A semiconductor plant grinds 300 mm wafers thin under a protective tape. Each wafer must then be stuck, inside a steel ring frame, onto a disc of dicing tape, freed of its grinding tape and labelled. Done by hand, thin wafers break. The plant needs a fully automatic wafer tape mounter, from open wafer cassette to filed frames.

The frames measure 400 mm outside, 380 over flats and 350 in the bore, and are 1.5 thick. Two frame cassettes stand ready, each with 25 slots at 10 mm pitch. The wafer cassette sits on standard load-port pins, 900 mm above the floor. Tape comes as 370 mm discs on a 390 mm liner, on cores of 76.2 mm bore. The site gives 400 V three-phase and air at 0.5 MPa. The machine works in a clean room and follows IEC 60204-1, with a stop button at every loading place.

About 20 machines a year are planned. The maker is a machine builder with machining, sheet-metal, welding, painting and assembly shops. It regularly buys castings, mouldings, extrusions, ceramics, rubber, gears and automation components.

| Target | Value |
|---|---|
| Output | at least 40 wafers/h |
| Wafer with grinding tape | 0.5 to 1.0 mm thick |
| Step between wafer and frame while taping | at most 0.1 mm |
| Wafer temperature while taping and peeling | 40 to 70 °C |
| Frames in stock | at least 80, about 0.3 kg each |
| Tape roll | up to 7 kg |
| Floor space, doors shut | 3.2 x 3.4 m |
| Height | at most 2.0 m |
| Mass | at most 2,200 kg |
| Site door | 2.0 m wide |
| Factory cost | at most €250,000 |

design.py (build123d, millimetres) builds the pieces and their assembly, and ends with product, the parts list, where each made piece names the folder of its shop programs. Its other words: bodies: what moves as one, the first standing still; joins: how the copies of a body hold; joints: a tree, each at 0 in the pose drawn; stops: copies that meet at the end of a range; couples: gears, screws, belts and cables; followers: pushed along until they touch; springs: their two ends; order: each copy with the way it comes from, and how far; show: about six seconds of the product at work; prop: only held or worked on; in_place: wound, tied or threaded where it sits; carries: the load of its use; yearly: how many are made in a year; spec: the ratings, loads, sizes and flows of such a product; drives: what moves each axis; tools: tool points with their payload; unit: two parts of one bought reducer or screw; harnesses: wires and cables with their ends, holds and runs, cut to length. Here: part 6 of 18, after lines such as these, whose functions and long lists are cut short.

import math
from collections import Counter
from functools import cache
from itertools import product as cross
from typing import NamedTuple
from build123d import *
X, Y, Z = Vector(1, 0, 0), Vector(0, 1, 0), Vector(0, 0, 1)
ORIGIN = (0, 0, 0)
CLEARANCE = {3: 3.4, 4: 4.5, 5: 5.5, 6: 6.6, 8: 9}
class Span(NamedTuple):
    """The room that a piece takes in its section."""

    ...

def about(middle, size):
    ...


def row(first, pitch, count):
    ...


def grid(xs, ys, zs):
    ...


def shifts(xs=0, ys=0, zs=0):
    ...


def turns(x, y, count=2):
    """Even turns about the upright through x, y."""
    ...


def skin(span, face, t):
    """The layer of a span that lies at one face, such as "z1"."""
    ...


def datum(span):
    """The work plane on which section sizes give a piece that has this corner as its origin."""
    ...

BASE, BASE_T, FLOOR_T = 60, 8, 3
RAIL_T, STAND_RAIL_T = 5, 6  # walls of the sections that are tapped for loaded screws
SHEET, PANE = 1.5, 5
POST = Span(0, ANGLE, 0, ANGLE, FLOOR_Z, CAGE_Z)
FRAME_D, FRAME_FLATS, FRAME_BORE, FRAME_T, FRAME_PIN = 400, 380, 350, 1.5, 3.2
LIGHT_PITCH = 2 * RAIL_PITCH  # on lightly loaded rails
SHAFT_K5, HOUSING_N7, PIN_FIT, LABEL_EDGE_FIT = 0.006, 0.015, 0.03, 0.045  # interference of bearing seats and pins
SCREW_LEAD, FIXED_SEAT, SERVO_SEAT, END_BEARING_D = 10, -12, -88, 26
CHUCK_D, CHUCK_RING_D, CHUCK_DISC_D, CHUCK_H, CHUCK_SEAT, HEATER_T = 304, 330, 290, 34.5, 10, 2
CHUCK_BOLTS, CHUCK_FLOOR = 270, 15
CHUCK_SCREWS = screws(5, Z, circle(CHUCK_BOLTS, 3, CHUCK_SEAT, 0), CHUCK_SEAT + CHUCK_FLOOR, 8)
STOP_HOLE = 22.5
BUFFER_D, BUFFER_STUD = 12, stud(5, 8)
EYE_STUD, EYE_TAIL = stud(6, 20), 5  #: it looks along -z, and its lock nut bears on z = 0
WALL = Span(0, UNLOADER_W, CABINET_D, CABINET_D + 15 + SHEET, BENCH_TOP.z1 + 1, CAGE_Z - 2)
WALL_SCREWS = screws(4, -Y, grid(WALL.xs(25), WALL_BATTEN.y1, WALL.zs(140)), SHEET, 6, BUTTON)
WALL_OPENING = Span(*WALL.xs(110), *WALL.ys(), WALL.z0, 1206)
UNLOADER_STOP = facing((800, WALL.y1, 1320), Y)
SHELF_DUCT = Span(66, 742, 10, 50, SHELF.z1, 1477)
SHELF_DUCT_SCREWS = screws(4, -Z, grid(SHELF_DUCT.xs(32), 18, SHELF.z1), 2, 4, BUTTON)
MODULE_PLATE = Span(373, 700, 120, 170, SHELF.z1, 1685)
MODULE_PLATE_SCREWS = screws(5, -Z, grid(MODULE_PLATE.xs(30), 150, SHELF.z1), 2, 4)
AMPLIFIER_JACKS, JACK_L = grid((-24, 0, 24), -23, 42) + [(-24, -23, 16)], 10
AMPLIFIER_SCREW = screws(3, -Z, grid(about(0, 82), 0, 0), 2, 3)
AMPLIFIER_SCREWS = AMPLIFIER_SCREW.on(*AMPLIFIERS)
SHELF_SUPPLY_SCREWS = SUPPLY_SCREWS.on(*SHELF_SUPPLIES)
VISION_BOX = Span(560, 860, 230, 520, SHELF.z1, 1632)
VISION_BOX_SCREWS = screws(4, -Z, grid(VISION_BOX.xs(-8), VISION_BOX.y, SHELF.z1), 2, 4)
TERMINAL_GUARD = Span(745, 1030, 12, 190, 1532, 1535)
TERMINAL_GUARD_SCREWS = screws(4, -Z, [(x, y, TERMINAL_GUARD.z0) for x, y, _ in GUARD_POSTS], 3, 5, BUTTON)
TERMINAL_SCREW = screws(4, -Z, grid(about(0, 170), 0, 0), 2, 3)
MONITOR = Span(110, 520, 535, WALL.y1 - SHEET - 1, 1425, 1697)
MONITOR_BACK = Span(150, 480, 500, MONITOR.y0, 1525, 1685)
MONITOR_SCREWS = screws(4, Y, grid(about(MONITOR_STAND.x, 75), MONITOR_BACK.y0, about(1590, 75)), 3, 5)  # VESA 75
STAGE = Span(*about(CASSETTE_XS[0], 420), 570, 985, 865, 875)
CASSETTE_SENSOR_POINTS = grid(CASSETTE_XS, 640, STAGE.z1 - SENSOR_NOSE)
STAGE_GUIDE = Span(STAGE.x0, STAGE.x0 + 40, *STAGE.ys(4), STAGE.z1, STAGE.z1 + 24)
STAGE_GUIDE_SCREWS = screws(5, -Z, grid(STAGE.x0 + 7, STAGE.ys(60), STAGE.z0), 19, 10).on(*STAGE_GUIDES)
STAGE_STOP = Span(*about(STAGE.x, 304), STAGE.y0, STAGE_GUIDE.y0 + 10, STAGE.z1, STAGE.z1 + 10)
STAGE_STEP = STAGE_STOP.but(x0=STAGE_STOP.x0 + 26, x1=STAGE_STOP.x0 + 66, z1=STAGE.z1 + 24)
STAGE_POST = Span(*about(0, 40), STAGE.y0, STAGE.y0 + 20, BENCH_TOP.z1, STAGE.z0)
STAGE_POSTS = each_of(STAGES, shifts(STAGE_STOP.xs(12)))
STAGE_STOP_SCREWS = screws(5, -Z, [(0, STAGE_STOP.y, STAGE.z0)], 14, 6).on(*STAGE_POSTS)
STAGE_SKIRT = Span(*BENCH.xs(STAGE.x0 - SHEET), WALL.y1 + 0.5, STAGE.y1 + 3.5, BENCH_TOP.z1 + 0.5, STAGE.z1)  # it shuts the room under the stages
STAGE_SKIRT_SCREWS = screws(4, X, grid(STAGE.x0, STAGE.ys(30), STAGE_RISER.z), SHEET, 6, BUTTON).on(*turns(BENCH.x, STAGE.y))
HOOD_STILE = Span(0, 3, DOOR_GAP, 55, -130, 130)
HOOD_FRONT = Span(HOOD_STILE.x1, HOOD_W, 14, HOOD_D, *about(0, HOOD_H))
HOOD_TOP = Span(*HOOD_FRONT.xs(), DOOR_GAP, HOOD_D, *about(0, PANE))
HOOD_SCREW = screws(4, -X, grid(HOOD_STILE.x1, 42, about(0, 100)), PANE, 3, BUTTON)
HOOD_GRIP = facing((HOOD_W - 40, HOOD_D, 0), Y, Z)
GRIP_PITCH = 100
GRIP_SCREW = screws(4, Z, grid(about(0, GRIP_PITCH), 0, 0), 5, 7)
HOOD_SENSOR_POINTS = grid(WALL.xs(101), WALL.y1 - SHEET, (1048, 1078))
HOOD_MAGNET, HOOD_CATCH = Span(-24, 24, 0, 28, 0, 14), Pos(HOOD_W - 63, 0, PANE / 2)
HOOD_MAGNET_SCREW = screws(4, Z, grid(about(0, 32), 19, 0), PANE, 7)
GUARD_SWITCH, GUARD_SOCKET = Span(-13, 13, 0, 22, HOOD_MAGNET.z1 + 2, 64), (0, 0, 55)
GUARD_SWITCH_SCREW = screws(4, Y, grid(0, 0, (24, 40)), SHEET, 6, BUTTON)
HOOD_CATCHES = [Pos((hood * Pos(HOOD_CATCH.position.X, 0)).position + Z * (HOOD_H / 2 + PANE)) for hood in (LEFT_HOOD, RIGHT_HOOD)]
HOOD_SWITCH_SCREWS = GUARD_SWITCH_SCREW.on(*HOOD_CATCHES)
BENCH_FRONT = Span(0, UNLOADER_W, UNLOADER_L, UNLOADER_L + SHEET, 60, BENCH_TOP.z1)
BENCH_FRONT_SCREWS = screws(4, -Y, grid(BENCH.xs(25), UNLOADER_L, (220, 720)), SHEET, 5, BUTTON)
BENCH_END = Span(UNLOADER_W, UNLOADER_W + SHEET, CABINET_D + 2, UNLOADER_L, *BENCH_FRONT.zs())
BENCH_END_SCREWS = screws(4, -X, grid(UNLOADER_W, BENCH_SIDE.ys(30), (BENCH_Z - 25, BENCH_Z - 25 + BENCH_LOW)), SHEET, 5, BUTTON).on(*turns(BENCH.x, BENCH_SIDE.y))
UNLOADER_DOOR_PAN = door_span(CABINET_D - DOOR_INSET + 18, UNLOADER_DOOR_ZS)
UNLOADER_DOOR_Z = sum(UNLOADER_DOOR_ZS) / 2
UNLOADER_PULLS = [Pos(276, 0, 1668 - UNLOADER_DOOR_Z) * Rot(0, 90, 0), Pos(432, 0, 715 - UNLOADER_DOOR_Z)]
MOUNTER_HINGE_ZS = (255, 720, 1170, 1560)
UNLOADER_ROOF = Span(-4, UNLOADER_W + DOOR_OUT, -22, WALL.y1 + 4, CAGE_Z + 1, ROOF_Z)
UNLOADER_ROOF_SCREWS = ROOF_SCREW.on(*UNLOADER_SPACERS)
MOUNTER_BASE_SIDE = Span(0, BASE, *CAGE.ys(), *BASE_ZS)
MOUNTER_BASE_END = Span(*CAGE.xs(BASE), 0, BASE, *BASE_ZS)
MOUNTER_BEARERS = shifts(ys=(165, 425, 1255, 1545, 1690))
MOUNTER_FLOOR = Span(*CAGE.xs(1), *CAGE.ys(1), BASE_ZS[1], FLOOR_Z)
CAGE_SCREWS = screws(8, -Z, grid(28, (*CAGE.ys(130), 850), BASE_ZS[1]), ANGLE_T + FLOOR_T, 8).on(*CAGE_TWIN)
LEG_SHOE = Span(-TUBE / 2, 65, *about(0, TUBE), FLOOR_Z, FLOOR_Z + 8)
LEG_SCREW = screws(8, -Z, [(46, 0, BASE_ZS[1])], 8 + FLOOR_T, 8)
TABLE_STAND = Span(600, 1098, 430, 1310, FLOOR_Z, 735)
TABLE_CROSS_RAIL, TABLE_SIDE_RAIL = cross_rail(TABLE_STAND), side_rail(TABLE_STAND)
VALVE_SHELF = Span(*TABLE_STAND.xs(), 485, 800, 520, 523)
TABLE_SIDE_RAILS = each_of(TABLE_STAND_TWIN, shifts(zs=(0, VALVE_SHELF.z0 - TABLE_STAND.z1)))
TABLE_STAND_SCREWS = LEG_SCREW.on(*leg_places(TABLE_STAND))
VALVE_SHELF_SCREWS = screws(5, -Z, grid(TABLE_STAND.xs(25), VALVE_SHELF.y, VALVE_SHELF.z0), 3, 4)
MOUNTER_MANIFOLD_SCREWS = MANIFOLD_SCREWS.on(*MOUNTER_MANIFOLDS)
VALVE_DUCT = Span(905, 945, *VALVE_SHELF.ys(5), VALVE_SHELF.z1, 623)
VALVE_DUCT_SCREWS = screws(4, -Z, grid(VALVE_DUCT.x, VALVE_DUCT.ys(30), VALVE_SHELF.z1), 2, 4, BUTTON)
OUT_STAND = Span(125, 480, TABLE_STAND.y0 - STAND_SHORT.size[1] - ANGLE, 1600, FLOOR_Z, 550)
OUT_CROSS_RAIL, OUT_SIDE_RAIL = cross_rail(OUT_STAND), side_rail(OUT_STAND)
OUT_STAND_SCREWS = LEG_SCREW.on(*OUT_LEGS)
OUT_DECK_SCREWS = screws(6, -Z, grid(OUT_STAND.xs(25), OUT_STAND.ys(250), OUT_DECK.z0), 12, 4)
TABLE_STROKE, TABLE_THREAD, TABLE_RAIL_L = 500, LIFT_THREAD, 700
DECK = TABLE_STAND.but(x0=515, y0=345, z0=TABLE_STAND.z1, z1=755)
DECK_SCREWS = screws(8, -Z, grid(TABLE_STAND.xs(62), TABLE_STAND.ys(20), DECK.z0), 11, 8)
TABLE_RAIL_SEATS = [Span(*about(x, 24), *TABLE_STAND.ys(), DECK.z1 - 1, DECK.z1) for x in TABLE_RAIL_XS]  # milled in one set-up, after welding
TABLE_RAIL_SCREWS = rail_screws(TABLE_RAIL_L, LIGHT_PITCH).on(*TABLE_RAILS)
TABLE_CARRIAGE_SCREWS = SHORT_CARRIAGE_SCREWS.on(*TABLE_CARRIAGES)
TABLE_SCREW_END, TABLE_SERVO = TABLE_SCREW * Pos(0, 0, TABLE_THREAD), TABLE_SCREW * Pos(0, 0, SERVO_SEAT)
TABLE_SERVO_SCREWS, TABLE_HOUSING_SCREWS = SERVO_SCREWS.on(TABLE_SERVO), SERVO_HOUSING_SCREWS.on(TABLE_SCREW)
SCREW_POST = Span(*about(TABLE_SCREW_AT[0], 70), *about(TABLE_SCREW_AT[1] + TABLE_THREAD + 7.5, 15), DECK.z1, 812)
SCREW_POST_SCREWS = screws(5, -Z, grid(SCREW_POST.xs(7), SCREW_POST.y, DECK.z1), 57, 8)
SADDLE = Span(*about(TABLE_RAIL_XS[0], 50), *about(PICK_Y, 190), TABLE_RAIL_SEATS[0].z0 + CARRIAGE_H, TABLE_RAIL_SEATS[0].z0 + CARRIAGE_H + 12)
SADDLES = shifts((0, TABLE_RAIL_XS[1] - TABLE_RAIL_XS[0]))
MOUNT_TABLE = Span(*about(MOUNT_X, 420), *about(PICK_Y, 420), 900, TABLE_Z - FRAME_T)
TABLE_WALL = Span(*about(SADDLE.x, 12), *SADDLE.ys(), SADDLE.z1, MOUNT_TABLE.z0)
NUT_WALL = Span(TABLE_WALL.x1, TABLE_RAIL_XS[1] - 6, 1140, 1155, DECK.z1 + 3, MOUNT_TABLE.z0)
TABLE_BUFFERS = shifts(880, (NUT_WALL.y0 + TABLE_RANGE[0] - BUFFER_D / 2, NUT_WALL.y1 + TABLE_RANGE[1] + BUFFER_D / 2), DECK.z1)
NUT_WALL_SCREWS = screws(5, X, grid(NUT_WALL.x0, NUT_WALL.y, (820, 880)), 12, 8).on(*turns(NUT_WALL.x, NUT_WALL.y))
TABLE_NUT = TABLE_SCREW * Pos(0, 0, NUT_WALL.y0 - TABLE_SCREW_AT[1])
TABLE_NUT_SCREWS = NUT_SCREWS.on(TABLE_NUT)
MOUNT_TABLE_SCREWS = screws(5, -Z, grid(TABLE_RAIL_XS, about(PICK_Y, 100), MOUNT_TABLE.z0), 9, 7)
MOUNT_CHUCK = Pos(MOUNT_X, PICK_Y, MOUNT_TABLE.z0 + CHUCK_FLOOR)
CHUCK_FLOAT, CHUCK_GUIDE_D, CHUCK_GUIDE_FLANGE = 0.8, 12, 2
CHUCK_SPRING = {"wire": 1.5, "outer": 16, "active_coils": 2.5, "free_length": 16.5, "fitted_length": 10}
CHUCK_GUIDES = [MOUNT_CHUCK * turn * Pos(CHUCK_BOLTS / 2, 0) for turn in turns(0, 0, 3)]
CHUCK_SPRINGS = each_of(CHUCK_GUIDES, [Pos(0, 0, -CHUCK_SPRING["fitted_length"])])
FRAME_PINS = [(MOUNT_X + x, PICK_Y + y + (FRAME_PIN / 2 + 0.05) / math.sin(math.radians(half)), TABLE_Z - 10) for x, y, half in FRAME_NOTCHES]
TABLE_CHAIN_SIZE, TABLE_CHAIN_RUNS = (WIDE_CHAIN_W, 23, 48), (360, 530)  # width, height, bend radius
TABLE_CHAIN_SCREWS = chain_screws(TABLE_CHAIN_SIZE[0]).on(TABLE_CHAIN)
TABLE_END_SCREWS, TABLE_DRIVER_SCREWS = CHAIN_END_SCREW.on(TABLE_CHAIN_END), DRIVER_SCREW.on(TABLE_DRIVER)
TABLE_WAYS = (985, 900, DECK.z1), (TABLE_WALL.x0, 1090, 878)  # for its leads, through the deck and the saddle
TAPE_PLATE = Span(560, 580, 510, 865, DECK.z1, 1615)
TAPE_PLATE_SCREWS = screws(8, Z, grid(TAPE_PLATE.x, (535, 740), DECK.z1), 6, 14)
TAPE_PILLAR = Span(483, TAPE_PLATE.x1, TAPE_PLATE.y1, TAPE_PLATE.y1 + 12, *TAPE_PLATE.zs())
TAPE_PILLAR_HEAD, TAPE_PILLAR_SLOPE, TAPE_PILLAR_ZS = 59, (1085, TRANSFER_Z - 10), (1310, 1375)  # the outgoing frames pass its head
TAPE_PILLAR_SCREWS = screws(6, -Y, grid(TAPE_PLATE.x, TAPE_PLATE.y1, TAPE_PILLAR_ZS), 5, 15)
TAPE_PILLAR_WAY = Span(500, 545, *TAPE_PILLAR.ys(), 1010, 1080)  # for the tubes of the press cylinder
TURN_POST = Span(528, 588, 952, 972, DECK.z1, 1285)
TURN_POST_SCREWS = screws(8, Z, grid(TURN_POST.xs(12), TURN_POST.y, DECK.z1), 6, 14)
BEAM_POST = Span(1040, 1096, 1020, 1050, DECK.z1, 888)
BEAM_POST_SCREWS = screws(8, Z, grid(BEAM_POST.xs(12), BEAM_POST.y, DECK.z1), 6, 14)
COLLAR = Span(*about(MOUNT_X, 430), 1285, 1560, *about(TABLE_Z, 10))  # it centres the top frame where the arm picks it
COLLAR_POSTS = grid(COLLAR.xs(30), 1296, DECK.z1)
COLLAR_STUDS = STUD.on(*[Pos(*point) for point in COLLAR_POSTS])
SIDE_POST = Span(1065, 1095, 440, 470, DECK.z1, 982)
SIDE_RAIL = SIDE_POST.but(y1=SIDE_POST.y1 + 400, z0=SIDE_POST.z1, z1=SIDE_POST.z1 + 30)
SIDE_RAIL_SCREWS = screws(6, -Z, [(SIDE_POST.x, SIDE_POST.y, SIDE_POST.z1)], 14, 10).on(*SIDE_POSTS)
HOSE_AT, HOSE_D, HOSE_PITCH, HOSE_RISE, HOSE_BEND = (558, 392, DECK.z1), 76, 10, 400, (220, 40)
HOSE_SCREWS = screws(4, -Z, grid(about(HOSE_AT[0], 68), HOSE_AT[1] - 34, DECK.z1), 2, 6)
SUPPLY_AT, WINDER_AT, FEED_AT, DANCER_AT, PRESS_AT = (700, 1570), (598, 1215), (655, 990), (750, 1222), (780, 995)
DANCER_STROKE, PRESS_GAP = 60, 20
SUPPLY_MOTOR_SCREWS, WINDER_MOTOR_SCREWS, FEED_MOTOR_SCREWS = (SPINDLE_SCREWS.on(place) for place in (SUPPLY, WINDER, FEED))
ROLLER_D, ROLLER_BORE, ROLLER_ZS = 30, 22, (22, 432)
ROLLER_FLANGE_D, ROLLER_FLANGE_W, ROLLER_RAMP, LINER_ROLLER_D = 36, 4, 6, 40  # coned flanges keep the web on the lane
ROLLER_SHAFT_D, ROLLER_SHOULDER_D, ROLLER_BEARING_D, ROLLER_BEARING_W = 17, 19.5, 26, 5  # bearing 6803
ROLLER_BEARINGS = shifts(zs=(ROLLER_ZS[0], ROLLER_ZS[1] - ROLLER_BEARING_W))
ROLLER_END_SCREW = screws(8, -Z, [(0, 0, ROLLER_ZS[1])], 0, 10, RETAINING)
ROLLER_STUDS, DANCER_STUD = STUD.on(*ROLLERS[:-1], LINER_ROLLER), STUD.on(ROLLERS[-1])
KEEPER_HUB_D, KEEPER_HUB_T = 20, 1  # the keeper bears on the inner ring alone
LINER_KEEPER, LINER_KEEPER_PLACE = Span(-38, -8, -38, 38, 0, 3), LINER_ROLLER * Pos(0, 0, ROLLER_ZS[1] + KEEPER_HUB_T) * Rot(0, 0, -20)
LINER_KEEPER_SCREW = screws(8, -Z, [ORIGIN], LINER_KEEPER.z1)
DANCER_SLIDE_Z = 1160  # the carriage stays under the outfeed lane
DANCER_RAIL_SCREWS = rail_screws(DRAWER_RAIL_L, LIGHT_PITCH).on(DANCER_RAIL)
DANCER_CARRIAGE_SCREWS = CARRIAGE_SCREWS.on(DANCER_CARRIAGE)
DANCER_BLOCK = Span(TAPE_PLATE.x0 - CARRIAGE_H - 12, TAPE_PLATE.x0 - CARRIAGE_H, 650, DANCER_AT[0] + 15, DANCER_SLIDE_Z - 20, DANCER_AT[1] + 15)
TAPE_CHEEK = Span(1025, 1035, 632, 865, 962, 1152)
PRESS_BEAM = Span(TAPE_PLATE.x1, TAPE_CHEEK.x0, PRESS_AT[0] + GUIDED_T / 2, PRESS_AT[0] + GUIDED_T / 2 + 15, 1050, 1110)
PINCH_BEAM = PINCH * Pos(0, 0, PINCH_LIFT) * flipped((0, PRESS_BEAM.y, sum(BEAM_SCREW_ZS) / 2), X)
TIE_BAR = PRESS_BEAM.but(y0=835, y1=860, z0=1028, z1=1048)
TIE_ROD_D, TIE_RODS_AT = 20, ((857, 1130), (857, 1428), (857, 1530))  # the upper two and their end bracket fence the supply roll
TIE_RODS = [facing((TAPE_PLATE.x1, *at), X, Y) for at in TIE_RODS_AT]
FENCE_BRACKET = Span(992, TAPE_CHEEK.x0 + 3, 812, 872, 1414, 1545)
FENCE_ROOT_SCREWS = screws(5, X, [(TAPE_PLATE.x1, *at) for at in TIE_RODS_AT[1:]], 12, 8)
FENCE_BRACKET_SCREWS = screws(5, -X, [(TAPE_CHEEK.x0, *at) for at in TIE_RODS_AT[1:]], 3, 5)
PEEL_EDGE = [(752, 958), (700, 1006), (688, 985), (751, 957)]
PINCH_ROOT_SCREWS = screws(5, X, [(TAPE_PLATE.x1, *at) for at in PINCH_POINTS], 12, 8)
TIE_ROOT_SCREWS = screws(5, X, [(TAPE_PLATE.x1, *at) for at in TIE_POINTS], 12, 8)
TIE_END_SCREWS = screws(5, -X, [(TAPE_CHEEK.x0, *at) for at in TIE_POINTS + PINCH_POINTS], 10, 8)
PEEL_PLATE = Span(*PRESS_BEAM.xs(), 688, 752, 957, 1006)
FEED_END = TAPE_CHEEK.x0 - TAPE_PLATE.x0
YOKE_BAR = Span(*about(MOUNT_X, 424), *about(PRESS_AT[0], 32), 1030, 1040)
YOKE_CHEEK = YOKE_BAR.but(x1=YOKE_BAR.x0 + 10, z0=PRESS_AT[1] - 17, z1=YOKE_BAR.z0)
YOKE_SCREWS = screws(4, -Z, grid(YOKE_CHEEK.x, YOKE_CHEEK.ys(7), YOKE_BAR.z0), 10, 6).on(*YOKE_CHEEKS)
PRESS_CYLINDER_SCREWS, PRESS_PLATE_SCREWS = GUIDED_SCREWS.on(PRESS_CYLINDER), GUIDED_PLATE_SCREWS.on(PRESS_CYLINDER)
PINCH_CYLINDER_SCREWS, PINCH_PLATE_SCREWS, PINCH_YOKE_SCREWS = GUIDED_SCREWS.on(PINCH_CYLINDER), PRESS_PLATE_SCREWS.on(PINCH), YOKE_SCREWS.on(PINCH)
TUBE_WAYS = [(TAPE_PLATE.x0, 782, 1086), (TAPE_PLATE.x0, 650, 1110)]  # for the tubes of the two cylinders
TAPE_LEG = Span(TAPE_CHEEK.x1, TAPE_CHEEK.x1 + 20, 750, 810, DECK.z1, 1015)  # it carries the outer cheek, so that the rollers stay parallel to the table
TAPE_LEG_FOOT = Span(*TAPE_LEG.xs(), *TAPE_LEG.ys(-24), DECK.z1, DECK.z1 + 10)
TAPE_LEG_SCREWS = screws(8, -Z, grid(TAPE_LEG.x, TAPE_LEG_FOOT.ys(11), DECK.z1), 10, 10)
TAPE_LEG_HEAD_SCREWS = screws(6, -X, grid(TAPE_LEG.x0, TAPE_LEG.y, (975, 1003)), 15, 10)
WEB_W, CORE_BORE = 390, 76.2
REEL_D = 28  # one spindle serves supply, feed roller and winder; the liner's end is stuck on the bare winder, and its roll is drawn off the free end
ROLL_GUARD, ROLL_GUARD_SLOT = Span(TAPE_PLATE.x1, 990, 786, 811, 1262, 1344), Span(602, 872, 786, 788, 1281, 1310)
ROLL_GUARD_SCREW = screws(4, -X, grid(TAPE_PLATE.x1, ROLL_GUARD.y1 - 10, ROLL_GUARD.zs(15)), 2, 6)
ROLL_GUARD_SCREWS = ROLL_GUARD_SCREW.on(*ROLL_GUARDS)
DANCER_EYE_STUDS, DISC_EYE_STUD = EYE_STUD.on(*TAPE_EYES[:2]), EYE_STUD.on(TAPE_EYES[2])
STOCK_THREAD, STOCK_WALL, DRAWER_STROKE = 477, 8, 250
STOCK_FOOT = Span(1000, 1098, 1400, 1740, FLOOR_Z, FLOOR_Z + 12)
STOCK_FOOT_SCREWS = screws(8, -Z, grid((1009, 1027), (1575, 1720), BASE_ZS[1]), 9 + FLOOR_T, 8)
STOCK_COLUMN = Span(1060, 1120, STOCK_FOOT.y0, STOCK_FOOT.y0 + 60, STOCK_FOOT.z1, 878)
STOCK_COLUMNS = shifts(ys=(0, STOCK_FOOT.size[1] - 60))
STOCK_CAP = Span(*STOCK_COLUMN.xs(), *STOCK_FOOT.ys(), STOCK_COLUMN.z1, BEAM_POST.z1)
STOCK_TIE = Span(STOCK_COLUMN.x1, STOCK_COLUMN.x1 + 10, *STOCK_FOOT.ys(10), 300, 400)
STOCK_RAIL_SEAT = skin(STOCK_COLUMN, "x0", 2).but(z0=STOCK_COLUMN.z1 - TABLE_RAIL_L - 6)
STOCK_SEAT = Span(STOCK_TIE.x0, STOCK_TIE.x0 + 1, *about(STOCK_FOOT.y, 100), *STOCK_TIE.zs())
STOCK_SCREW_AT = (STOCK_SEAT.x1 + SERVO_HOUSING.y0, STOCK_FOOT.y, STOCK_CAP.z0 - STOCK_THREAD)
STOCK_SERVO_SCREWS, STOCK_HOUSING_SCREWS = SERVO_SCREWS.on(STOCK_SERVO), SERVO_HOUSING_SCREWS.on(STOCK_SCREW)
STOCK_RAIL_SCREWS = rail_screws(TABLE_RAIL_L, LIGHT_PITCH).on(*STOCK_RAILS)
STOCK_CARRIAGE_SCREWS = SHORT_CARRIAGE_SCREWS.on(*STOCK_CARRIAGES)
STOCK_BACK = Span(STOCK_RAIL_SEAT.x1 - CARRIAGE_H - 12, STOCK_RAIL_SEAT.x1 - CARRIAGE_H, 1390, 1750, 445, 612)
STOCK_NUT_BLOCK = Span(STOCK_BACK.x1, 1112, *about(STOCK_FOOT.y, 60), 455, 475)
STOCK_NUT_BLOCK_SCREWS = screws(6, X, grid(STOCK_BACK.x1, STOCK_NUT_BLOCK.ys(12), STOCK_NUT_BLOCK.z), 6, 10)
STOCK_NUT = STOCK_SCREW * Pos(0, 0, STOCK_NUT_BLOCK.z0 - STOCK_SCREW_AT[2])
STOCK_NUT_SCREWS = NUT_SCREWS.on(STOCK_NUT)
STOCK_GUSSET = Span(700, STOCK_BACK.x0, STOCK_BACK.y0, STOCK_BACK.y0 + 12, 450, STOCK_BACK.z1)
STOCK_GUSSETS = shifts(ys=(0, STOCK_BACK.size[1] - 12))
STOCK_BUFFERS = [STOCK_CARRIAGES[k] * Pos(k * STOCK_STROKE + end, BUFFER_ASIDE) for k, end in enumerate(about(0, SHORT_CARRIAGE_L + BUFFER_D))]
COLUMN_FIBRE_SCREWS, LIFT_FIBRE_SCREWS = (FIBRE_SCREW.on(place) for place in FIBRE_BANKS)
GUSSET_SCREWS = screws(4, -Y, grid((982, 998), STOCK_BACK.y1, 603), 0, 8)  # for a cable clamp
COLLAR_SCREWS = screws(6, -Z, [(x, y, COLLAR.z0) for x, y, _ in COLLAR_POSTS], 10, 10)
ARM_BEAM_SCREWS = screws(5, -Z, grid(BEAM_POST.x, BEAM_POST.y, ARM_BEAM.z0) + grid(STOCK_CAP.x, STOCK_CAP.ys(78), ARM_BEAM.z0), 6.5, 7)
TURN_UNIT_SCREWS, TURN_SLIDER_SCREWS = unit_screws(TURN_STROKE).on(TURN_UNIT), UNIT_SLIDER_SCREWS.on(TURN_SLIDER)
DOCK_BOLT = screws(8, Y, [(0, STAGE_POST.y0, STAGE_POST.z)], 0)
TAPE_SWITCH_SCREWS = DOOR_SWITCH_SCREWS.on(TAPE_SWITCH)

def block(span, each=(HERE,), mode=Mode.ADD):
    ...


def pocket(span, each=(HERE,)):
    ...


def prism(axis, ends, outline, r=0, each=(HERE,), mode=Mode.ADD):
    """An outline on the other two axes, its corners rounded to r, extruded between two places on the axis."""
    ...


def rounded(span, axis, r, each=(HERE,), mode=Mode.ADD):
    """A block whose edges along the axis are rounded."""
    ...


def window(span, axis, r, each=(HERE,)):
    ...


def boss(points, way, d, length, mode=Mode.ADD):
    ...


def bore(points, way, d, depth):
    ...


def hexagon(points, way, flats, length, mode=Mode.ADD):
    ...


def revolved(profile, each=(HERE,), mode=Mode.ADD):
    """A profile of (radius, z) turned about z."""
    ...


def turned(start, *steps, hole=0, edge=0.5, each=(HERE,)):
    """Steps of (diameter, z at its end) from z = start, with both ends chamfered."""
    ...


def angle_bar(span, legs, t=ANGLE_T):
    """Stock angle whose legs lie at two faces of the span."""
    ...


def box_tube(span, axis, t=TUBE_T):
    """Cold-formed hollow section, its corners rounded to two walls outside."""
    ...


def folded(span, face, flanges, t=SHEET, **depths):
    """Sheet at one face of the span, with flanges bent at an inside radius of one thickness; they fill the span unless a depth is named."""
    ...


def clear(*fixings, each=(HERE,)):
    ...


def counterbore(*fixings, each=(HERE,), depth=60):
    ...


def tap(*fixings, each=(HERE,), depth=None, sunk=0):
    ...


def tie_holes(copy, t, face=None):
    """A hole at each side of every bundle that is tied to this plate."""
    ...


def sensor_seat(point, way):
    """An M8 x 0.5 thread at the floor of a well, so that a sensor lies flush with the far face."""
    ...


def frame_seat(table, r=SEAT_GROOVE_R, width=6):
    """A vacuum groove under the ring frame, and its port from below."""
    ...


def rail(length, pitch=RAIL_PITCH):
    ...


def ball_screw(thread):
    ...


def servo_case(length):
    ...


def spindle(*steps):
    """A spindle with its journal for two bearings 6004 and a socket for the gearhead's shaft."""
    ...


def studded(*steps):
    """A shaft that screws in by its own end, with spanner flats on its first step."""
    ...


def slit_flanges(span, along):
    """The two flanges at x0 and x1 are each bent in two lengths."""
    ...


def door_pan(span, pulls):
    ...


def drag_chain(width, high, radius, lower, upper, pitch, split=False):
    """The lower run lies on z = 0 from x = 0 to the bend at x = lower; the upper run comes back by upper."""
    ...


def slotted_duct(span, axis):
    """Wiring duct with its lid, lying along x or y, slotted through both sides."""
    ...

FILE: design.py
@cache
def make_monitor():
    with BuildPart(datum(MONITOR)) as part:
        rounded(MONITOR, "y", 6)
        rounded(MONITOR_BACK, "y", 12)
        pocket(skin(MONITOR.inset(x=22, z=22), "y1", 2))
        pocket(Span(MONITOR_BACK.x0, MONITOR_BACK.x0 + 3, 512, 530, 1542, 1545), shifts(zs=row(0, 7, 19)))  # vents
        tap(MONITOR_SCREWS)
    return part.part


@cache
def make_vision_controller():
    with BuildPart(datum(VISION_BOX)) as part:
        v = VISION_BOX
        rounded(v, "y", 3)
        block(Span(*v.xs(-15), *about(v.y, 60), v.z0, v.z0 + 2))
        bore(grid(v.x0, row(v.y0 + 20, 10, 14), (v.z1 - 14, v.z1 - 23)), X, 4, 2)  # vents
        clear(VISION_BOX_SCREWS)
    return part.part


@cache
def make_module_plate():
    with BuildPart(datum(MODULE_PLATE)) as part:
        folded(MODULE_PLATE, "y0", "z0", 2)
        window(MODULE_PLATE.but(x0=660, x1=MODULE_PLATE.x1 + 10, z0=1650, z1=MODULE_PLATE.z1 + 10), "y", 3)
        clear(MODULE_PLATE_SCREWS)
        tap(AMPLIFIER_SCREWS, SHELF_SUPPLY_SCREWS)
    return part.part


@cache
def make_camera_amplifier():
    with BuildPart() as part:
        block(Span(-45, 45, -18, 18, 0, 2))
        rounded(Span(-36, 36, -23, 23, 0, 55), "y", 2)
        boss(AMPLIFIER_JACKS, -Y, 9.6, JACK_L)
        block(Span(-28, 2, 23, 31, 36, 50))  # terminals
        clear(AMPLIFIER_SCREW)
    return part.part


@cache
def make_terminal_row():
    with BuildPart() as part:
        block(Span(-90, 90, -17.5, 17.5, 0, 2))
        block(Span(-78, -50, -30, 30, 2, 75))
        block(Span(-48, -22, -30, 30, 2, 50))
        block(Span(-18, -11, -22, 22, 2, 42), shifts(row(0, 8, 12)))
        clear(TERMINAL_SCREW)
    return part.part


@cache
def make_guard_post():
    with BuildPart() as part:
        hexagon(ORIGIN, Z, 7, 118)
        boss(ORIGIN, -Z, 4, 4)
        bore((0, 0, 118), -Z, 4, 8)
    return part.part


@cache
def make_terminal_guard():
    with BuildPart(datum(TERMINAL_GUARD)) as part:
        rounded(TERMINAL_GUARD, "z", 3)
        clear(TERMINAL_GUARD_SCREWS)
    return part.part


@cache
def make_shelf_duct():
    with BuildPart(datum(SHELF_DUCT)) as part:
        slotted_duct(SHELF_DUCT, "x")
        counterbore(SHELF_DUCT_SCREWS, depth=65)
    return part.part


# ---------------------------------------------------------------- Pieces. Unloader: cassette stages, hoods and covers


@cache
def make_cassette_stage():
    with BuildPart(datum(STAGE)) as part:
        rounded(STAGE, "z", 3)
        clear(STAGE_GUIDE_SCREWS, STAGE_STOP_SCREWS)
        sensor_seat(CASSETTE_SENSOR_POINTS[0], -Z)
    return part.part


@cache
def make_stage_guide():
    with BuildPart(datum(STAGE_GUIDE)) as part:
        g = STAGE_GUIDE
        block(g)
        window(Span(g.x0 + 14, g.x1 + 10, *g.ys(10), *g.zs()), "z", 4)
        pocket(Span(*g.xs(), *g.ys(120), g.z0 + 12, g.z1))
        counterbore(STAGE_GUIDE_SCREWS)
    return part.part


@cache
def make_stage_stop():
    with BuildPart(datum(STAGE_STOP)) as part:
        block(STAGE_STOP)
        block(STAGE_STEP, turns(STAGE_STOP.x, STAGE_STOP.y))
        counterbore(STAGE_STOP_SCREWS)
    return part.part


@cache
def make_post_block():
    with BuildPart() as part:
        block(STAGE_POST)
        tap(STAGE_STOP_SCREWS, each=STAGE_POSTS[:1])
        tap(DOCK_BOLT)
    return part.part

@cache
def make_cassette_wall():
    with BuildPart(datum(WALL)) as part:
        folded(WALL, "y1", "x0 x1")
        pocket(WALL_OPENING)
        window(MONITOR.inset(x=18, z=18).but(y1=WALL.y1), "y", 4)
        bore(tuple(UNLOADER_STOP.position), -Y, STOP_HOLE, SHEET)
        bore(HOOD_SENSOR_POINTS, Y, 8, SHEET)
        clear(WALL_SCREWS, HOOD_SWITCH_SCREWS)
        with Locations(*HOOD_CATCHES):
            bore(GUARD_SOCKET, -Y, 16, SHEET)
        bore(grid((*WALL.xs(95), 625), WALL.y1, WALL_OPENING.z1 + 16), -Y, 4.5, SHEET)
    return part.part


@cache
def make_hood_stile():
    with BuildPart() as part:
        rounded(HOOD_STILE, "x", 3)
        tap(HOOD_SCREW)
    return part.part


@cache
def make_proximity_sensor():
    with BuildPart() as part:
        turned(-2.5, (8, 26), (4, 34))
        hexagon(ORIGIN, Z, 12, 4)
    return part.part


@cache
def make_photo_sensor():
    with BuildPart() as part:
        turned(-EYE_STUD.length, (EYE_STUD.d, EYE_TAIL))
        hexagon(ORIGIN, Z, 10, 3)
    return part.part


@cache
def make_hood_front():
    with BuildPart() as part:
        folded(HOOD_FRONT, "y1", "x0", PANE)
        clear(GRIP_SCREW.on(HOOD_GRIP), HOOD_SCREW)
    return part.part


@cache
def make_hood_top():
    with BuildPart() as part:
        rounded(HOOD_TOP, "z", 2 * PANE)
        clear(HOOD_MAGNET_SCREW.on(HOOD_CATCH))
    return part.part


@cache
def make_hood_magnet():
    with BuildPart() as part:
        rounded(HOOD_MAGNET, "y", 2)
        tap(HOOD_MAGNET_SCREW, depth=HOOD_MAGNET.z1)
    return part.part


@cache
def make_guard_switch():
    with BuildPart() as part:
        rounded(GUARD_SWITCH, "y", 3)
        tap(GUARD_SWITCH_SCREW, depth=13)
        bore(GUARD_SOCKET, Y, 8, 7)
    return part.part


@cache
def make_stage_skirt():
    with BuildPart(datum(STAGE_SKIRT)) as part:
        folded(STAGE_SKIRT, "y1", "x0 x1")
        clear(STAGE_SKIRT_SCREWS)
    return part.part


@cache
def make_bow_handle():
    with BuildPart() as part:
        with BuildLine() as path:
            FilletPolyline((-GRIP_PITCH / 2, 0, 0), (-GRIP_PITCH / 2, 0, 38), (GRIP_PITCH / 2, 0, 38), (GRIP_PITCH / 2, 0, 0), radius=14)
        with BuildSketch():
            with Locations((-GRIP_PITCH / 2, 0)):
                Circle(5)
        sweep(path=path.wire())
        tap(GRIP_SCREW)
    return part.part


@cache
def make_bench_front():
    with BuildPart(datum(BENCH_FRONT)) as part:
        rounded(BENCH_FRONT, "y", 2)
        window(Span(300, 400, *BENCH_FRONT.ys(), 620, 626), "y", 2.5, shifts(row(0, 200, 3), 0, row(0, 14, 6)))  # vents
        clear(BENCH_FRONT_SCREWS)
    return part.part


@cache
def make_bench_end():
    with BuildPart(datum(BENCH_END)) as part:
        rounded(BENCH_END, "x", 2)
        clear(BENCH_END_SCREWS)
    return part.part


@cache
def make_unloader_door():
    with BuildPart() as part:
        d = UNLOADER_DOOR_PAN
        door_pan(d, UNLOADER_PULLS)
        pocket(Span(d.x1 - SHEET, d.x1, d.y0, d.y1 - 8, *about(-UNLOADER_DOOR_Z, 70)), shifts(zs=MOUNTER_HINGE_ZS))
        slit_flanges(d, "z")
    return part.part


@cache
def make_unloader_roof():
    with BuildPart(datum(UNLOADER_ROOF)) as part:
        folded(UNLOADER_ROOF, "z1", "x0 x1 y0 y1", y0=14)
        clear(UNLOADER_ROOF_SCREWS)
    return part.part


# ---------------------------------------------------------------- Pieces. Mounter: base, floor and stands


@cache
def make_mounter_base_side():
    with BuildPart(datum(MOUNTER_BASE_SIDE)) as part:
        angle_bar(MOUNTER_BASE_SIDE, "x0 z1", BASE_T)
        tap(CAGE_SCREWS)
    return part.part


@cache
def make_mounter_bearer():
    with BuildPart(datum(MOUNTER_BASE_END)) as part:
        angle_bar(MOUNTER_BASE_END, "y0 z1", BASE_T)
        tap(TABLE_STAND_SCREWS, OUT_STAND_SCREWS, STOCK_FOOT_SCREWS, each=MOUNTER_BEARERS)
    return part.part


@cache
def make_mounter_floor():
    with BuildPart(datum(MOUNTER_FLOOR)) as part:
        block(MOUNTER_FLOOR)
        clear(CAGE_SCREWS, TABLE_STAND_SCREWS, OUT_STAND_SCREWS, STOCK_FOOT_SCREWS)
        tie_holes("Mounter floor-1", FLOOR_T)
    return part.part


@cache
def make_table_stand_leg():
    with BuildPart() as part:
        angle_bar(POST.but(z0=LEG_SHOE.z1, z1=TABLE_STAND.z1), "x0 y0", STAND_RAIL_T)
    return part.part


@cache
def make_leg_shoe():
    with BuildPart() as part:
        block(LEG_SHOE)
        clear(LEG_SCREW)
    return part.part


@cache
def make_table_stand_cross_rail():
    with BuildPart(datum(TABLE_CROSS_RAIL)) as part:
        angle_bar(TABLE_CROSS_RAIL, "y0 z1", STAND_RAIL_T)
        tap(DECK_SCREWS)
    return part.part


@cache
def make_table_stand_side_rail():
    with BuildPart(datum(TABLE_SIDE_RAIL)) as part:
        angle_bar(TABLE_SIDE_RAIL, "x0 z1", STAND_RAIL_T)
        tap(VALVE_SHELF_SCREWS, each=TABLE_SIDE_RAILS)
    return part.part


@cache
def make_valve_shelf():
    with BuildPart(datum(VALVE_SHELF)) as part:
        block(VALVE_SHELF)
        clear(VALVE_SHELF_SCREWS)
        tap(MOUNTER_MANIFOLD_SCREWS, VALVE_DUCT_SCREWS)
        tie_holes("Valve shelf-1", 3)
    return part.part


@cache
def make_valve_duct():
    with BuildPart(datum(VALVE_DUCT)) as part:
        slotted_duct(VALVE_DUCT, "y")
        counterbore(VALVE_DUCT_SCREWS, depth=100)
    return part.part


@cache
def make_outfeed_stand_leg():
    with BuildPart() as part:
        angle_bar(POST.but(z0=LEG_SHOE.z1, z1=OUT_STAND.z1), "x0 y0", STAND_RAIL_T)
    return part.part


@cache
def make_outfeed_stand_side_rail():
    with BuildPart(datum(OUT_SIDE_RAIL)) as part:
        angle_bar(OUT_SIDE_RAIL, "x0 z1", STAND_RAIL_T)
        tap(OUT_DECK_SCREWS)
    return part.part


# ---------------------------------------------------------------- Pieces. Mounter: deck and mount table


@cache
def make_deck():
    with BuildPart(datum(DECK)) as part:
        d = DECK
        prism("z", d.zs(), [(d.x0, d.y0), (TABLE_STAND.x0, d.y0), (TABLE_STAND.x0, TABLE_STAND.y0), (d.x1, TABLE_STAND.y0), (d.x1, d.y1), (d.x0, d.y1)], 3)
        bore(HOSE_AT, -Z, HOSE_D - 12, 20)
        for seat in TABLE_RAIL_SEATS:
            pocket(seat)
        bore(grid(840, (560, 1200), d.z1), -Z, 50, 20)  # for slings and cables
        counterbore(DECK_SCREWS, TAPE_PLATE_SCREWS, TURN_POST_SCREWS, BEAM_POST_SCREWS)
        tap(COLLAR_STUDS, TABLE_RAIL_SCREWS, TABLE_HOUSING_SCREWS, SCREW_POST_SCREWS, TABLE_CHAIN_SCREWS, HOSE_SCREWS)
        tap(TAPE_LEG_SCREWS, depth=20)
        tap(BUFFER_STUD.on(*TABLE_BUFFERS))
        bore(TABLE_WAYS[0], -Z, 50, 20)
        tie_holes("Deck-1", 20)
    return part.part


@cache
def make_side_guard_post():
    with BuildPart(datum(SIDE_POST)) as part:
        block(SIDE_POST)
        tap(SIDE_RAIL_SCREWS)
    return part.part


@cache
def make_tape_plate():
    with BuildPart(datum(TAPE_PLATE)) as part:
        t = TAPE_PLATE
        prism("x", t.xs(), [(t.y0, t.z0), (t.y1, t.z0), (t.y1, t.z1), (600, t.z1), (600, 1290), (t.y0, 1200)], 8)
        bore([(t.x0, *at) for at in (SUPPLY_AT, WINDER_AT, FEED_AT)], X, 39, 20)
        window(Span(*t.xs(), *about(DANCER_AT[0], 25), DANCER_AT[1] - 11, DANCER_AT[1] + DANCER_STROKE + 11), "x", 8)
        counterbore(TIE_ROOT_SCREWS, PINCH_ROOT_SCREWS, FENCE_ROOT_SCREWS)
        tap(TAPE_PLATE_SCREWS, TAPE_PILLAR_SCREWS)
        tap(ROLLER_STUDS, SUPPLY_MOTOR_SCREWS, WINDER_MOTOR_SCREWS, FEED_MOTOR_SCREWS, DANCER_RAIL_SCREWS, ROLL_GUARD_SCREWS, DANCER_EYE_STUDS)
        bore(TUBE_WAYS, X, 16, 20)
        tie_holes("Tape plate-1", 20)
    return part.part


def make_tape_pillar():
    with BuildPart(datum(TAPE_PILLAR)) as part:
        p = TAPE_PILLAR
        prism("y", p.ys(), [(p.x0, p.z0), (p.x1, p.z0), (p.x1, p.z1), (p.x1 - TAPE_PILLAR_HEAD, p.z1), (p.x1 - TAPE_PILLAR_HEAD, TAPE_PILLAR_SLOPE[1]), (p.x0, TAPE_PILLAR_SLOPE[0])], 3)
        window(TAPE_PILLAR_WAY, "y", 15)
        bore(grid(TAPE_PLATE.x - 41, p.y0, TAPE_PILLAR_ZS), Y, 5, p.size[1])  # spare M5
        counterbore(TAPE_PILLAR_SCREWS)
    return part.part


@cache
def make_turnover_post():
    with BuildPart(datum(TURN_POST)) as part:
        block(TURN_POST)
        tap(TURN_POST_SCREWS, TURN_UNIT_SCREWS)
    return part.part


@cache
def make_beam_post():
    with BuildPart(datum(BEAM_POST)) as part:
        block(BEAM_POST)
        tap(BEAM_POST_SCREWS, ARM_BEAM_SCREWS)
    return part.part


@cache
def make_collar_post():
    with BuildPart() as part:
        studded((20, COLLAR.z0 - DECK.z1))
        tap(COLLAR_SCREWS, each=[Pos(*COLLAR_POSTS[0])])
    return part.part


@cache
def make_table_rail():
    with BuildPart() as part:
        rail(TABLE_RAIL_L, LIGHT_PITCH)
    return part.part


@cache
def make_table_servo():
    with BuildPart() as part:
        servo_case(95)
    return part.part


@cache
def make_servo_shaft():
    with BuildPart() as part:
        turned(-30, (14, 30))
    return part.part


@cache
def make_nut_wall():
    with BuildPart(datum(NUT_WALL)) as part:
        w, step = NUT_WALL, SADDLE.z1 + 10
        prism("y", w.ys(), [(w.x0, step), (w.x0 + 24, step), (w.x0 + 24, w.z0), (w.x1 - 24, w.z0), (w.x1 - 24, step), (w.x1, step), (w.x1, w.z1), (w.x0, w.z1)], 3)
        bore(tuple(TABLE_NUT.position), Y, 28, 15)
        tap(TABLE_NUT_SCREWS, NUT_WALL_SCREWS)
    return part.part


@cache
def make_screw_post():
    with BuildPart(datum(SCREW_POST)) as part:
        block(SCREW_POST)
        bore(tuple(TABLE_SCREW_END.position), Y, END_BEARING_D - HOUSING_N7, 30)
        clear(SCREW_POST_SCREWS)
    return part.part


@cache
def make_table_chain():
    with BuildPart() as part:
        drag_chain(*TABLE_CHAIN_SIZE, *TABLE_CHAIN_RUNS, 31, split=True)
    return part.part


@cache
def make_table_saddle():
    with BuildPart(datum(SADDLE)) as part:
        block(SADDLE)
        block(TABLE_WALL)
        clear(TABLE_CARRIAGE_SCREWS, NUT_WALL_SCREWS)
        tap(MOUNT_TABLE_SCREWS)
        counterbore(TABLE_DRIVER_SCREWS, each=SADDLES[1:])
        bore(TABLE_WAYS[1], X, 30, 12)
    return part.part


@cache
def make_mount_table():
    with BuildPart(datum(MOUNT_TABLE)) as part:
        rounded(MOUNT_TABLE, "z", 20)  # seats a film frame 300
        bore(tuple(MOUNT_CHUCK.position - Z * CHUCK_FLOAT), Z, CHUCK_RING_D + 1, CHUCK_H + CHUCK_FLOAT)
        bore(tuple(MOUNT_CHUCK.position), -Z, 30, CHUCK_FLOOR)
        bore(FRAME_PINS, Z, FRAME_PIN - PIN_FIT, 10)
        bore([tuple(place.position) for place in CHUCK_GUIDES], -Z, CHUCK_GUIDE_D + 0.4, CHUCK_FLOOR)  # room for the hot chuck to grow
        bore([tuple(place.position) for place in CHUCK_SPRINGS], Z, CHUCK_SPRING["outer"] + 1, CHUCK_FLOOR)
        counterbore(MOUNT_TABLE_SCREWS)
        frame_seat(MOUNT_TABLE)
    return part.part


@cache
def make_frame_pin():
    with BuildPart() as part:
        r = FRAME_PIN / 2
        revolved([(0, 0), (r - 0.4, 0), (r, 0.4), (r, 8.8), (r - 0.8, 10), (0, 10)])  # the cone leads the notch in
    return part.part


@cache
def make_chuck_guide():
    with BuildPart() as part:
        turned(-CHUCK_FLOOR - CHUCK_GUIDE_FLANGE, (17, -CHUCK_FLOOR), (CHUCK_GUIDE_D, 0), hole=CLEARANCE[CHUCK_SCREWS.d], edge=0.3)
    return part.part


@cache
def make_chuck_spring():
    with BuildPart() as part:
        turned(0, (CHUCK_SPRING["outer"], CHUCK_SPRING["fitted_length"]), hole=CHUCK_SPRING["outer"] - 2 * CHUCK_SPRING["wire"], edge=0)
    return part.part


# ---------------------------------------------------------------- Pieces. Mounter: tape unit


@cache
def make_roller_shaft():
    with BuildPart() as part:
        studded((22, 18), (ROLLER_SHOULDER_D, ROLLER_ZS[0]), (ROLLER_SHAFT_D, ROLLER_ZS[1]))
        tap(ROLLER_END_SCREW, depth=20)
    return part.part


@cache
def make_dancer_block():
    with BuildPart(datum(DANCER_BLOCK)) as part:
        b, horn, shoulder = DANCER_BLOCK, DANCER_BLOCK.y1 - 30, DANCER_SLIDE_Z + 20
        prism("x", b.xs(), [(b.y0, b.z0), (b.y1, b.z0), (b.y1, b.z1), (horn, b.z1), (horn - 15, shoulder), (b.y0, shoulder)], 9)
        boss((DANCER_BLOCK.x1, *DANCER_AT), X, 22, TAPE_PLATE.x1 - DANCER_BLOCK.x1)
        clear(DANCER_CARRIAGE_SCREWS)
        tap(DANCER_STUD)
    return part.part


@cache
def make_guide_roller():
    with BuildPart() as part:
        (z0, z1), r, rim = ROLLER_ZS, ROLLER_D / 2, ROLLER_FLANGE_D / 2
        flange = [(ROLLER_BORE / 2, 0), (rim - 0.5, 0), (rim, 0.5), (rim, ROLLER_FLANGE_W), (r, ROLLER_FLANGE_W + ROLLER_RAMP)]
        revolved([(x, z0 + z) for x, z in flange] + [(x, z1 - z) for x, z in flange[::-1]])
        bore([tuple(place.position) for place in ROLLER_BEARINGS], Z, ROLLER_BEARING_D - HOUSING_N7, ROLLER_BEARING_W)
    return part.part


@cache
def make_liner_roller():
    with BuildPart() as part:
        turned(ROLLER_ZS[0], (LINER_ROLLER_D, ROLLER_ZS[1]), hole=ROLLER_BORE)
        bore([tuple(place.position) for place in ROLLER_BEARINGS], Z, ROLLER_BEARING_D - HOUSING_N7, ROLLER_BEARING_W)
    return part.part


@cache
def make_liner_keeper():
    with BuildPart() as part:
        rounded(LINER_KEEPER, "z", 7)
        window(LINER_KEEPER.inset(4, 4), "z", 3)
        boss(ORIGIN, Z, KEEPER_HUB_D + 2, LINER_KEEPER.z1)
        fillet(part.edges().filter_by(Axis.Z).filter_by_position(Axis.X, *about(LINER_KEEPER.x1, 1)).filter_by_position(Axis.Y, *about(0, KEEPER_HUB_D)), 4)
        boss(ORIGIN, -Z, KEEPER_HUB_D, KEEPER_HUB_T)
        bore((0, 0, LINER_KEEPER.z1), -Z, CLEARANCE[LINER_KEEPER_SCREW.d], LINER_KEEPER.z1 + KEEPER_HUB_T)
    return part.part


@cache
def make_peel_plate():
    with BuildPart(datum(PEEL_PLATE)) as part:
        prism("x", PEEL_PLATE.xs(), PEEL_EDGE)
        tap(TIE_ROOT_SCREWS, TIE_END_SCREWS)
    return part.part


@cache
def make_press_beam():
    with BuildPart(datum(PRESS_BEAM)) as part:
        block(PRESS_BEAM)
        tap(TIE_ROOT_SCREWS, TIE_END_SCREWS, PRESS_CYLINDER_SCREWS, DISC_EYE_STUD)
        tap(PINCH_CYLINDER_SCREWS, each=[PINCH_BEAM], depth=PRESS_BEAM.size[1])
    return part.part


@cache
def make_yoke_bar():
    with BuildPart(datum(YOKE_BAR)) as part:
        block(YOKE_BAR)
        clear(PRESS_PLATE_SCREWS, YOKE_SCREWS)
    return part.part


@cache
def make_press_roller_core():
    with BuildPart() as part:
        journal, tip = ROLLER_SHAFT_D + SHAFT_K5, 202 + ROLLER_BEARING_W
        turned(-tip, (journal, -202), (ROLLER_SHOULDER_D, -WEB_W / 2), (34, WEB_W / 2), (ROLLER_SHOULDER_D, 202), (journal, tip))
    return part.part


@cache
def make_press_roller_sleeve():
    with BuildPart() as part:
        turned(-198, (50, 198), hole=34, edge=0)
    return part.part


@cache
def make_yoke_cheek():
    with BuildPart(datum(YOKE_CHEEK)) as part:
        block(YOKE_CHEEK)
        bore((YOKE_CHEEK.x1, *PRESS_AT), -X, ROLLER_BEARING_D - HOUSING_N7, ROLLER_BEARING_W)
        bore((YOKE_CHEEK.x1, *PRESS_AT), -X, ROLLER_BORE, 10)
        tap(YOKE_SCREWS)
    return part.part


@cache
def make_tie_bar():
    with BuildPart(datum(TIE_BAR)) as part:
        block(TIE_BAR)
        tap(TIE_ROOT_SCREWS, TIE_END_SCREWS)
    return part.part


@cache
def make_tie_rod():
    with BuildPart() as part:
        turned(0, (TIE_ROD_D, TIE_BAR.size[0]))
        tap(TIE_ROOT_SCREWS, TIE_END_SCREWS, each=TIE_RODS[:1])
    return part.part


@cache
def make_fence_bracket():
    with BuildPart(datum(FENCE_BRACKET)) as part:
        folded(FENCE_BRACKET, "x1", "y0", 3)
        clear(FENCE_BRACKET_SCREWS)
    return part.part


@cache
def make_reel_spindle():
    with BuildPart() as part:
        spindle((25, 22), (REEL_D, FEED_END - 3), (ROLLER_SHOULDER_D, FEED_END), (ROLLER_SHAFT_D + SHAFT_K5, FEED_END + ROLLER_BEARING_W))
    return part.part


@cache
def make_core_chuck():
    with BuildPart() as part:
        turned(-24, (62, -4), (104, 0), (CORE_BORE - 2, 50), hole=REEL_D, edge=1.5)
        prism("y", (-5, 5), [(36, 4), (CORE_BORE / 2 - 0.3, 4), (CORE_BORE / 2 - 0.3, 40), (36, 46)], each=turns(0, 0, 3))  # jaws
        pocket(Span(-0.75, 0.75, 0, 31, -24, -6))
        rounded(Span(2, 12, 24, 50, -21, -9), "x", 3)  # one lever clamps the slit hub and spreads the jaws
    return part.part


@cache
def make_feed_roller_sleeve():
    with BuildPart() as part:
        turned(48, (40, 448), hole=REEL_D, edge=0)
    return part.part


@cache
def make_tape_cheek():
    with BuildPart(datum(TAPE_CHEEK)) as part:
        c = TAPE_CHEEK
        prism("x", c.xs(), [(c.y0, c.z0), (c.y1, c.z0), (c.y1, c.z1), (815, c.z1), (740, 1020), (715, 1020), (696, c.z1), (665, c.z1), (c.y0, 1010)], 5)
        bore((c.x0, *FEED_AT), X, ROLLER_BEARING_D - HOUSING_N7, 10)
        clear(TIE_END_SCREWS)
        tap(TAPE_LEG_HEAD_SCREWS)
    return part.part

@cache
def make_tape_leg():
    with BuildPart(datum(TAPE_LEG)) as part:
        leg, foot = TAPE_LEG, TAPE_LEG_FOOT
        prism("x", leg.xs(), [(foot.y0, foot.z0), (foot.y1, foot.z0), (foot.y1, foot.z1), (leg.y1, foot.z1), (leg.y1, leg.z1), (leg.y0, leg.z1), (leg.y0, foot.z1), (foot.y0, foot.z1)], 5)
        counterbore(TAPE_LEG_HEAD_SCREWS)
        clear(TAPE_LEG_SCREWS)
    return part.part


@cache
def make_roll_guard():
    with BuildPart(datum(ROLL_GUARD)) as part:
        folded(ROLL_GUARD, "y0", "x0", 2)
        window(ROLL_GUARD_SLOT, "y", 2)
        clear(ROLL_GUARD_SCREW)
    return part.part


@cache
def make_side_guard_rail():
    with BuildPart(datum(SIDE_RAIL)) as part:
        block(SIDE_RAIL)
        counterbore(SIDE_RAIL_SCREWS)
        tap(TAPE_SWITCH_SCREWS)
    return part.part


# ---------------------------------------------------------------- Pieces. Mounter: frame stocker


@cache
def make_stock_foot():
    with BuildPart(datum(STOCK_FOOT)) as part:
        block(STOCK_FOOT)
        counterbore(STOCK_FOOT_SCREWS)
    return part.part


@cache
def make_stock_column():
    with BuildPart(datum(STOCK_COLUMN)) as part:
        box_tube(STOCK_COLUMN, "z", STOCK_WALL)
        pocket(STOCK_RAIL_SEAT)
        tap(STOCK_RAIL_SCREWS, BUFFER_STUD.on(*STOCK_BUFFERS), depth=12)
        tap(COLUMN_FIBRE_SCREWS, each=STOCK_COLUMNS[1:], depth=12)
        with Locations(STOCK_COLUMNS[1].inverse()):
            tie_holes("Stock column-2", STOCK_WALL)
    return part.part


@cache
def make_stock_cap():
    with BuildPart(datum(STOCK_CAP)) as part:
        block(STOCK_CAP)
        bore((*STOCK_SCREW_AT[:2], STOCK_CAP.z0), Z, END_BEARING_D - HOUSING_N7, 10)
        tap(ARM_BEAM_SCREWS, depth=10)
    return part.part


@cache
def make_stock_tie():
    with BuildPart(datum(STOCK_TIE)) as part:
        block(STOCK_TIE)
        pocket(STOCK_SEAT)
        tap(STOCK_HOUSING_SCREWS)
    return part.part


@cache
def make_stock_screw():
    with BuildPart() as part:
        ball_screw(STOCK_THREAD)
    return part.part


@cache
def make_stock_servo():
    with BuildPart() as part:
        servo_case(136)
    return part.part


@cache
def make_stock_nut_block():
    with BuildPart(datum(STOCK_NUT_BLOCK)) as part:
        block(STOCK_NUT_BLOCK)
        bore(tuple(STOCK_NUT.position), Z, 28, 20)
        tap(STOCK_NUT_SCREWS, STOCK_NUT_BLOCK_SCREWS)
    return part.part


@cache
def make_stock_back_plate():
    with BuildPart(datum(STOCK_BACK)) as part:
        block(STOCK_BACK)
        clear(STOCK_CARRIAGE_SCREWS)
        counterbore(STOCK_NUT_BLOCK_SCREWS)
    return part.part


@cache
def make_stock_gusset():
    with BuildPart(datum(STOCK_GUSSET)) as part:
        g = STOCK_GUSSET
        prism("y", g.ys(), [(g.x0, g.z1), (g.x0, g.z1 - 16), (g.x1 - 65, g.z0), (g.x1, g.z0), (g.x1, g.z1)])
        tap(LIFT_FIBRE_SCREWS, each=STOCK_GUSSETS[1:])
        tap(GUSSET_SCREWS, each=STOCK_GUSSETS[1:], depth=g.size[1])
    return part.part
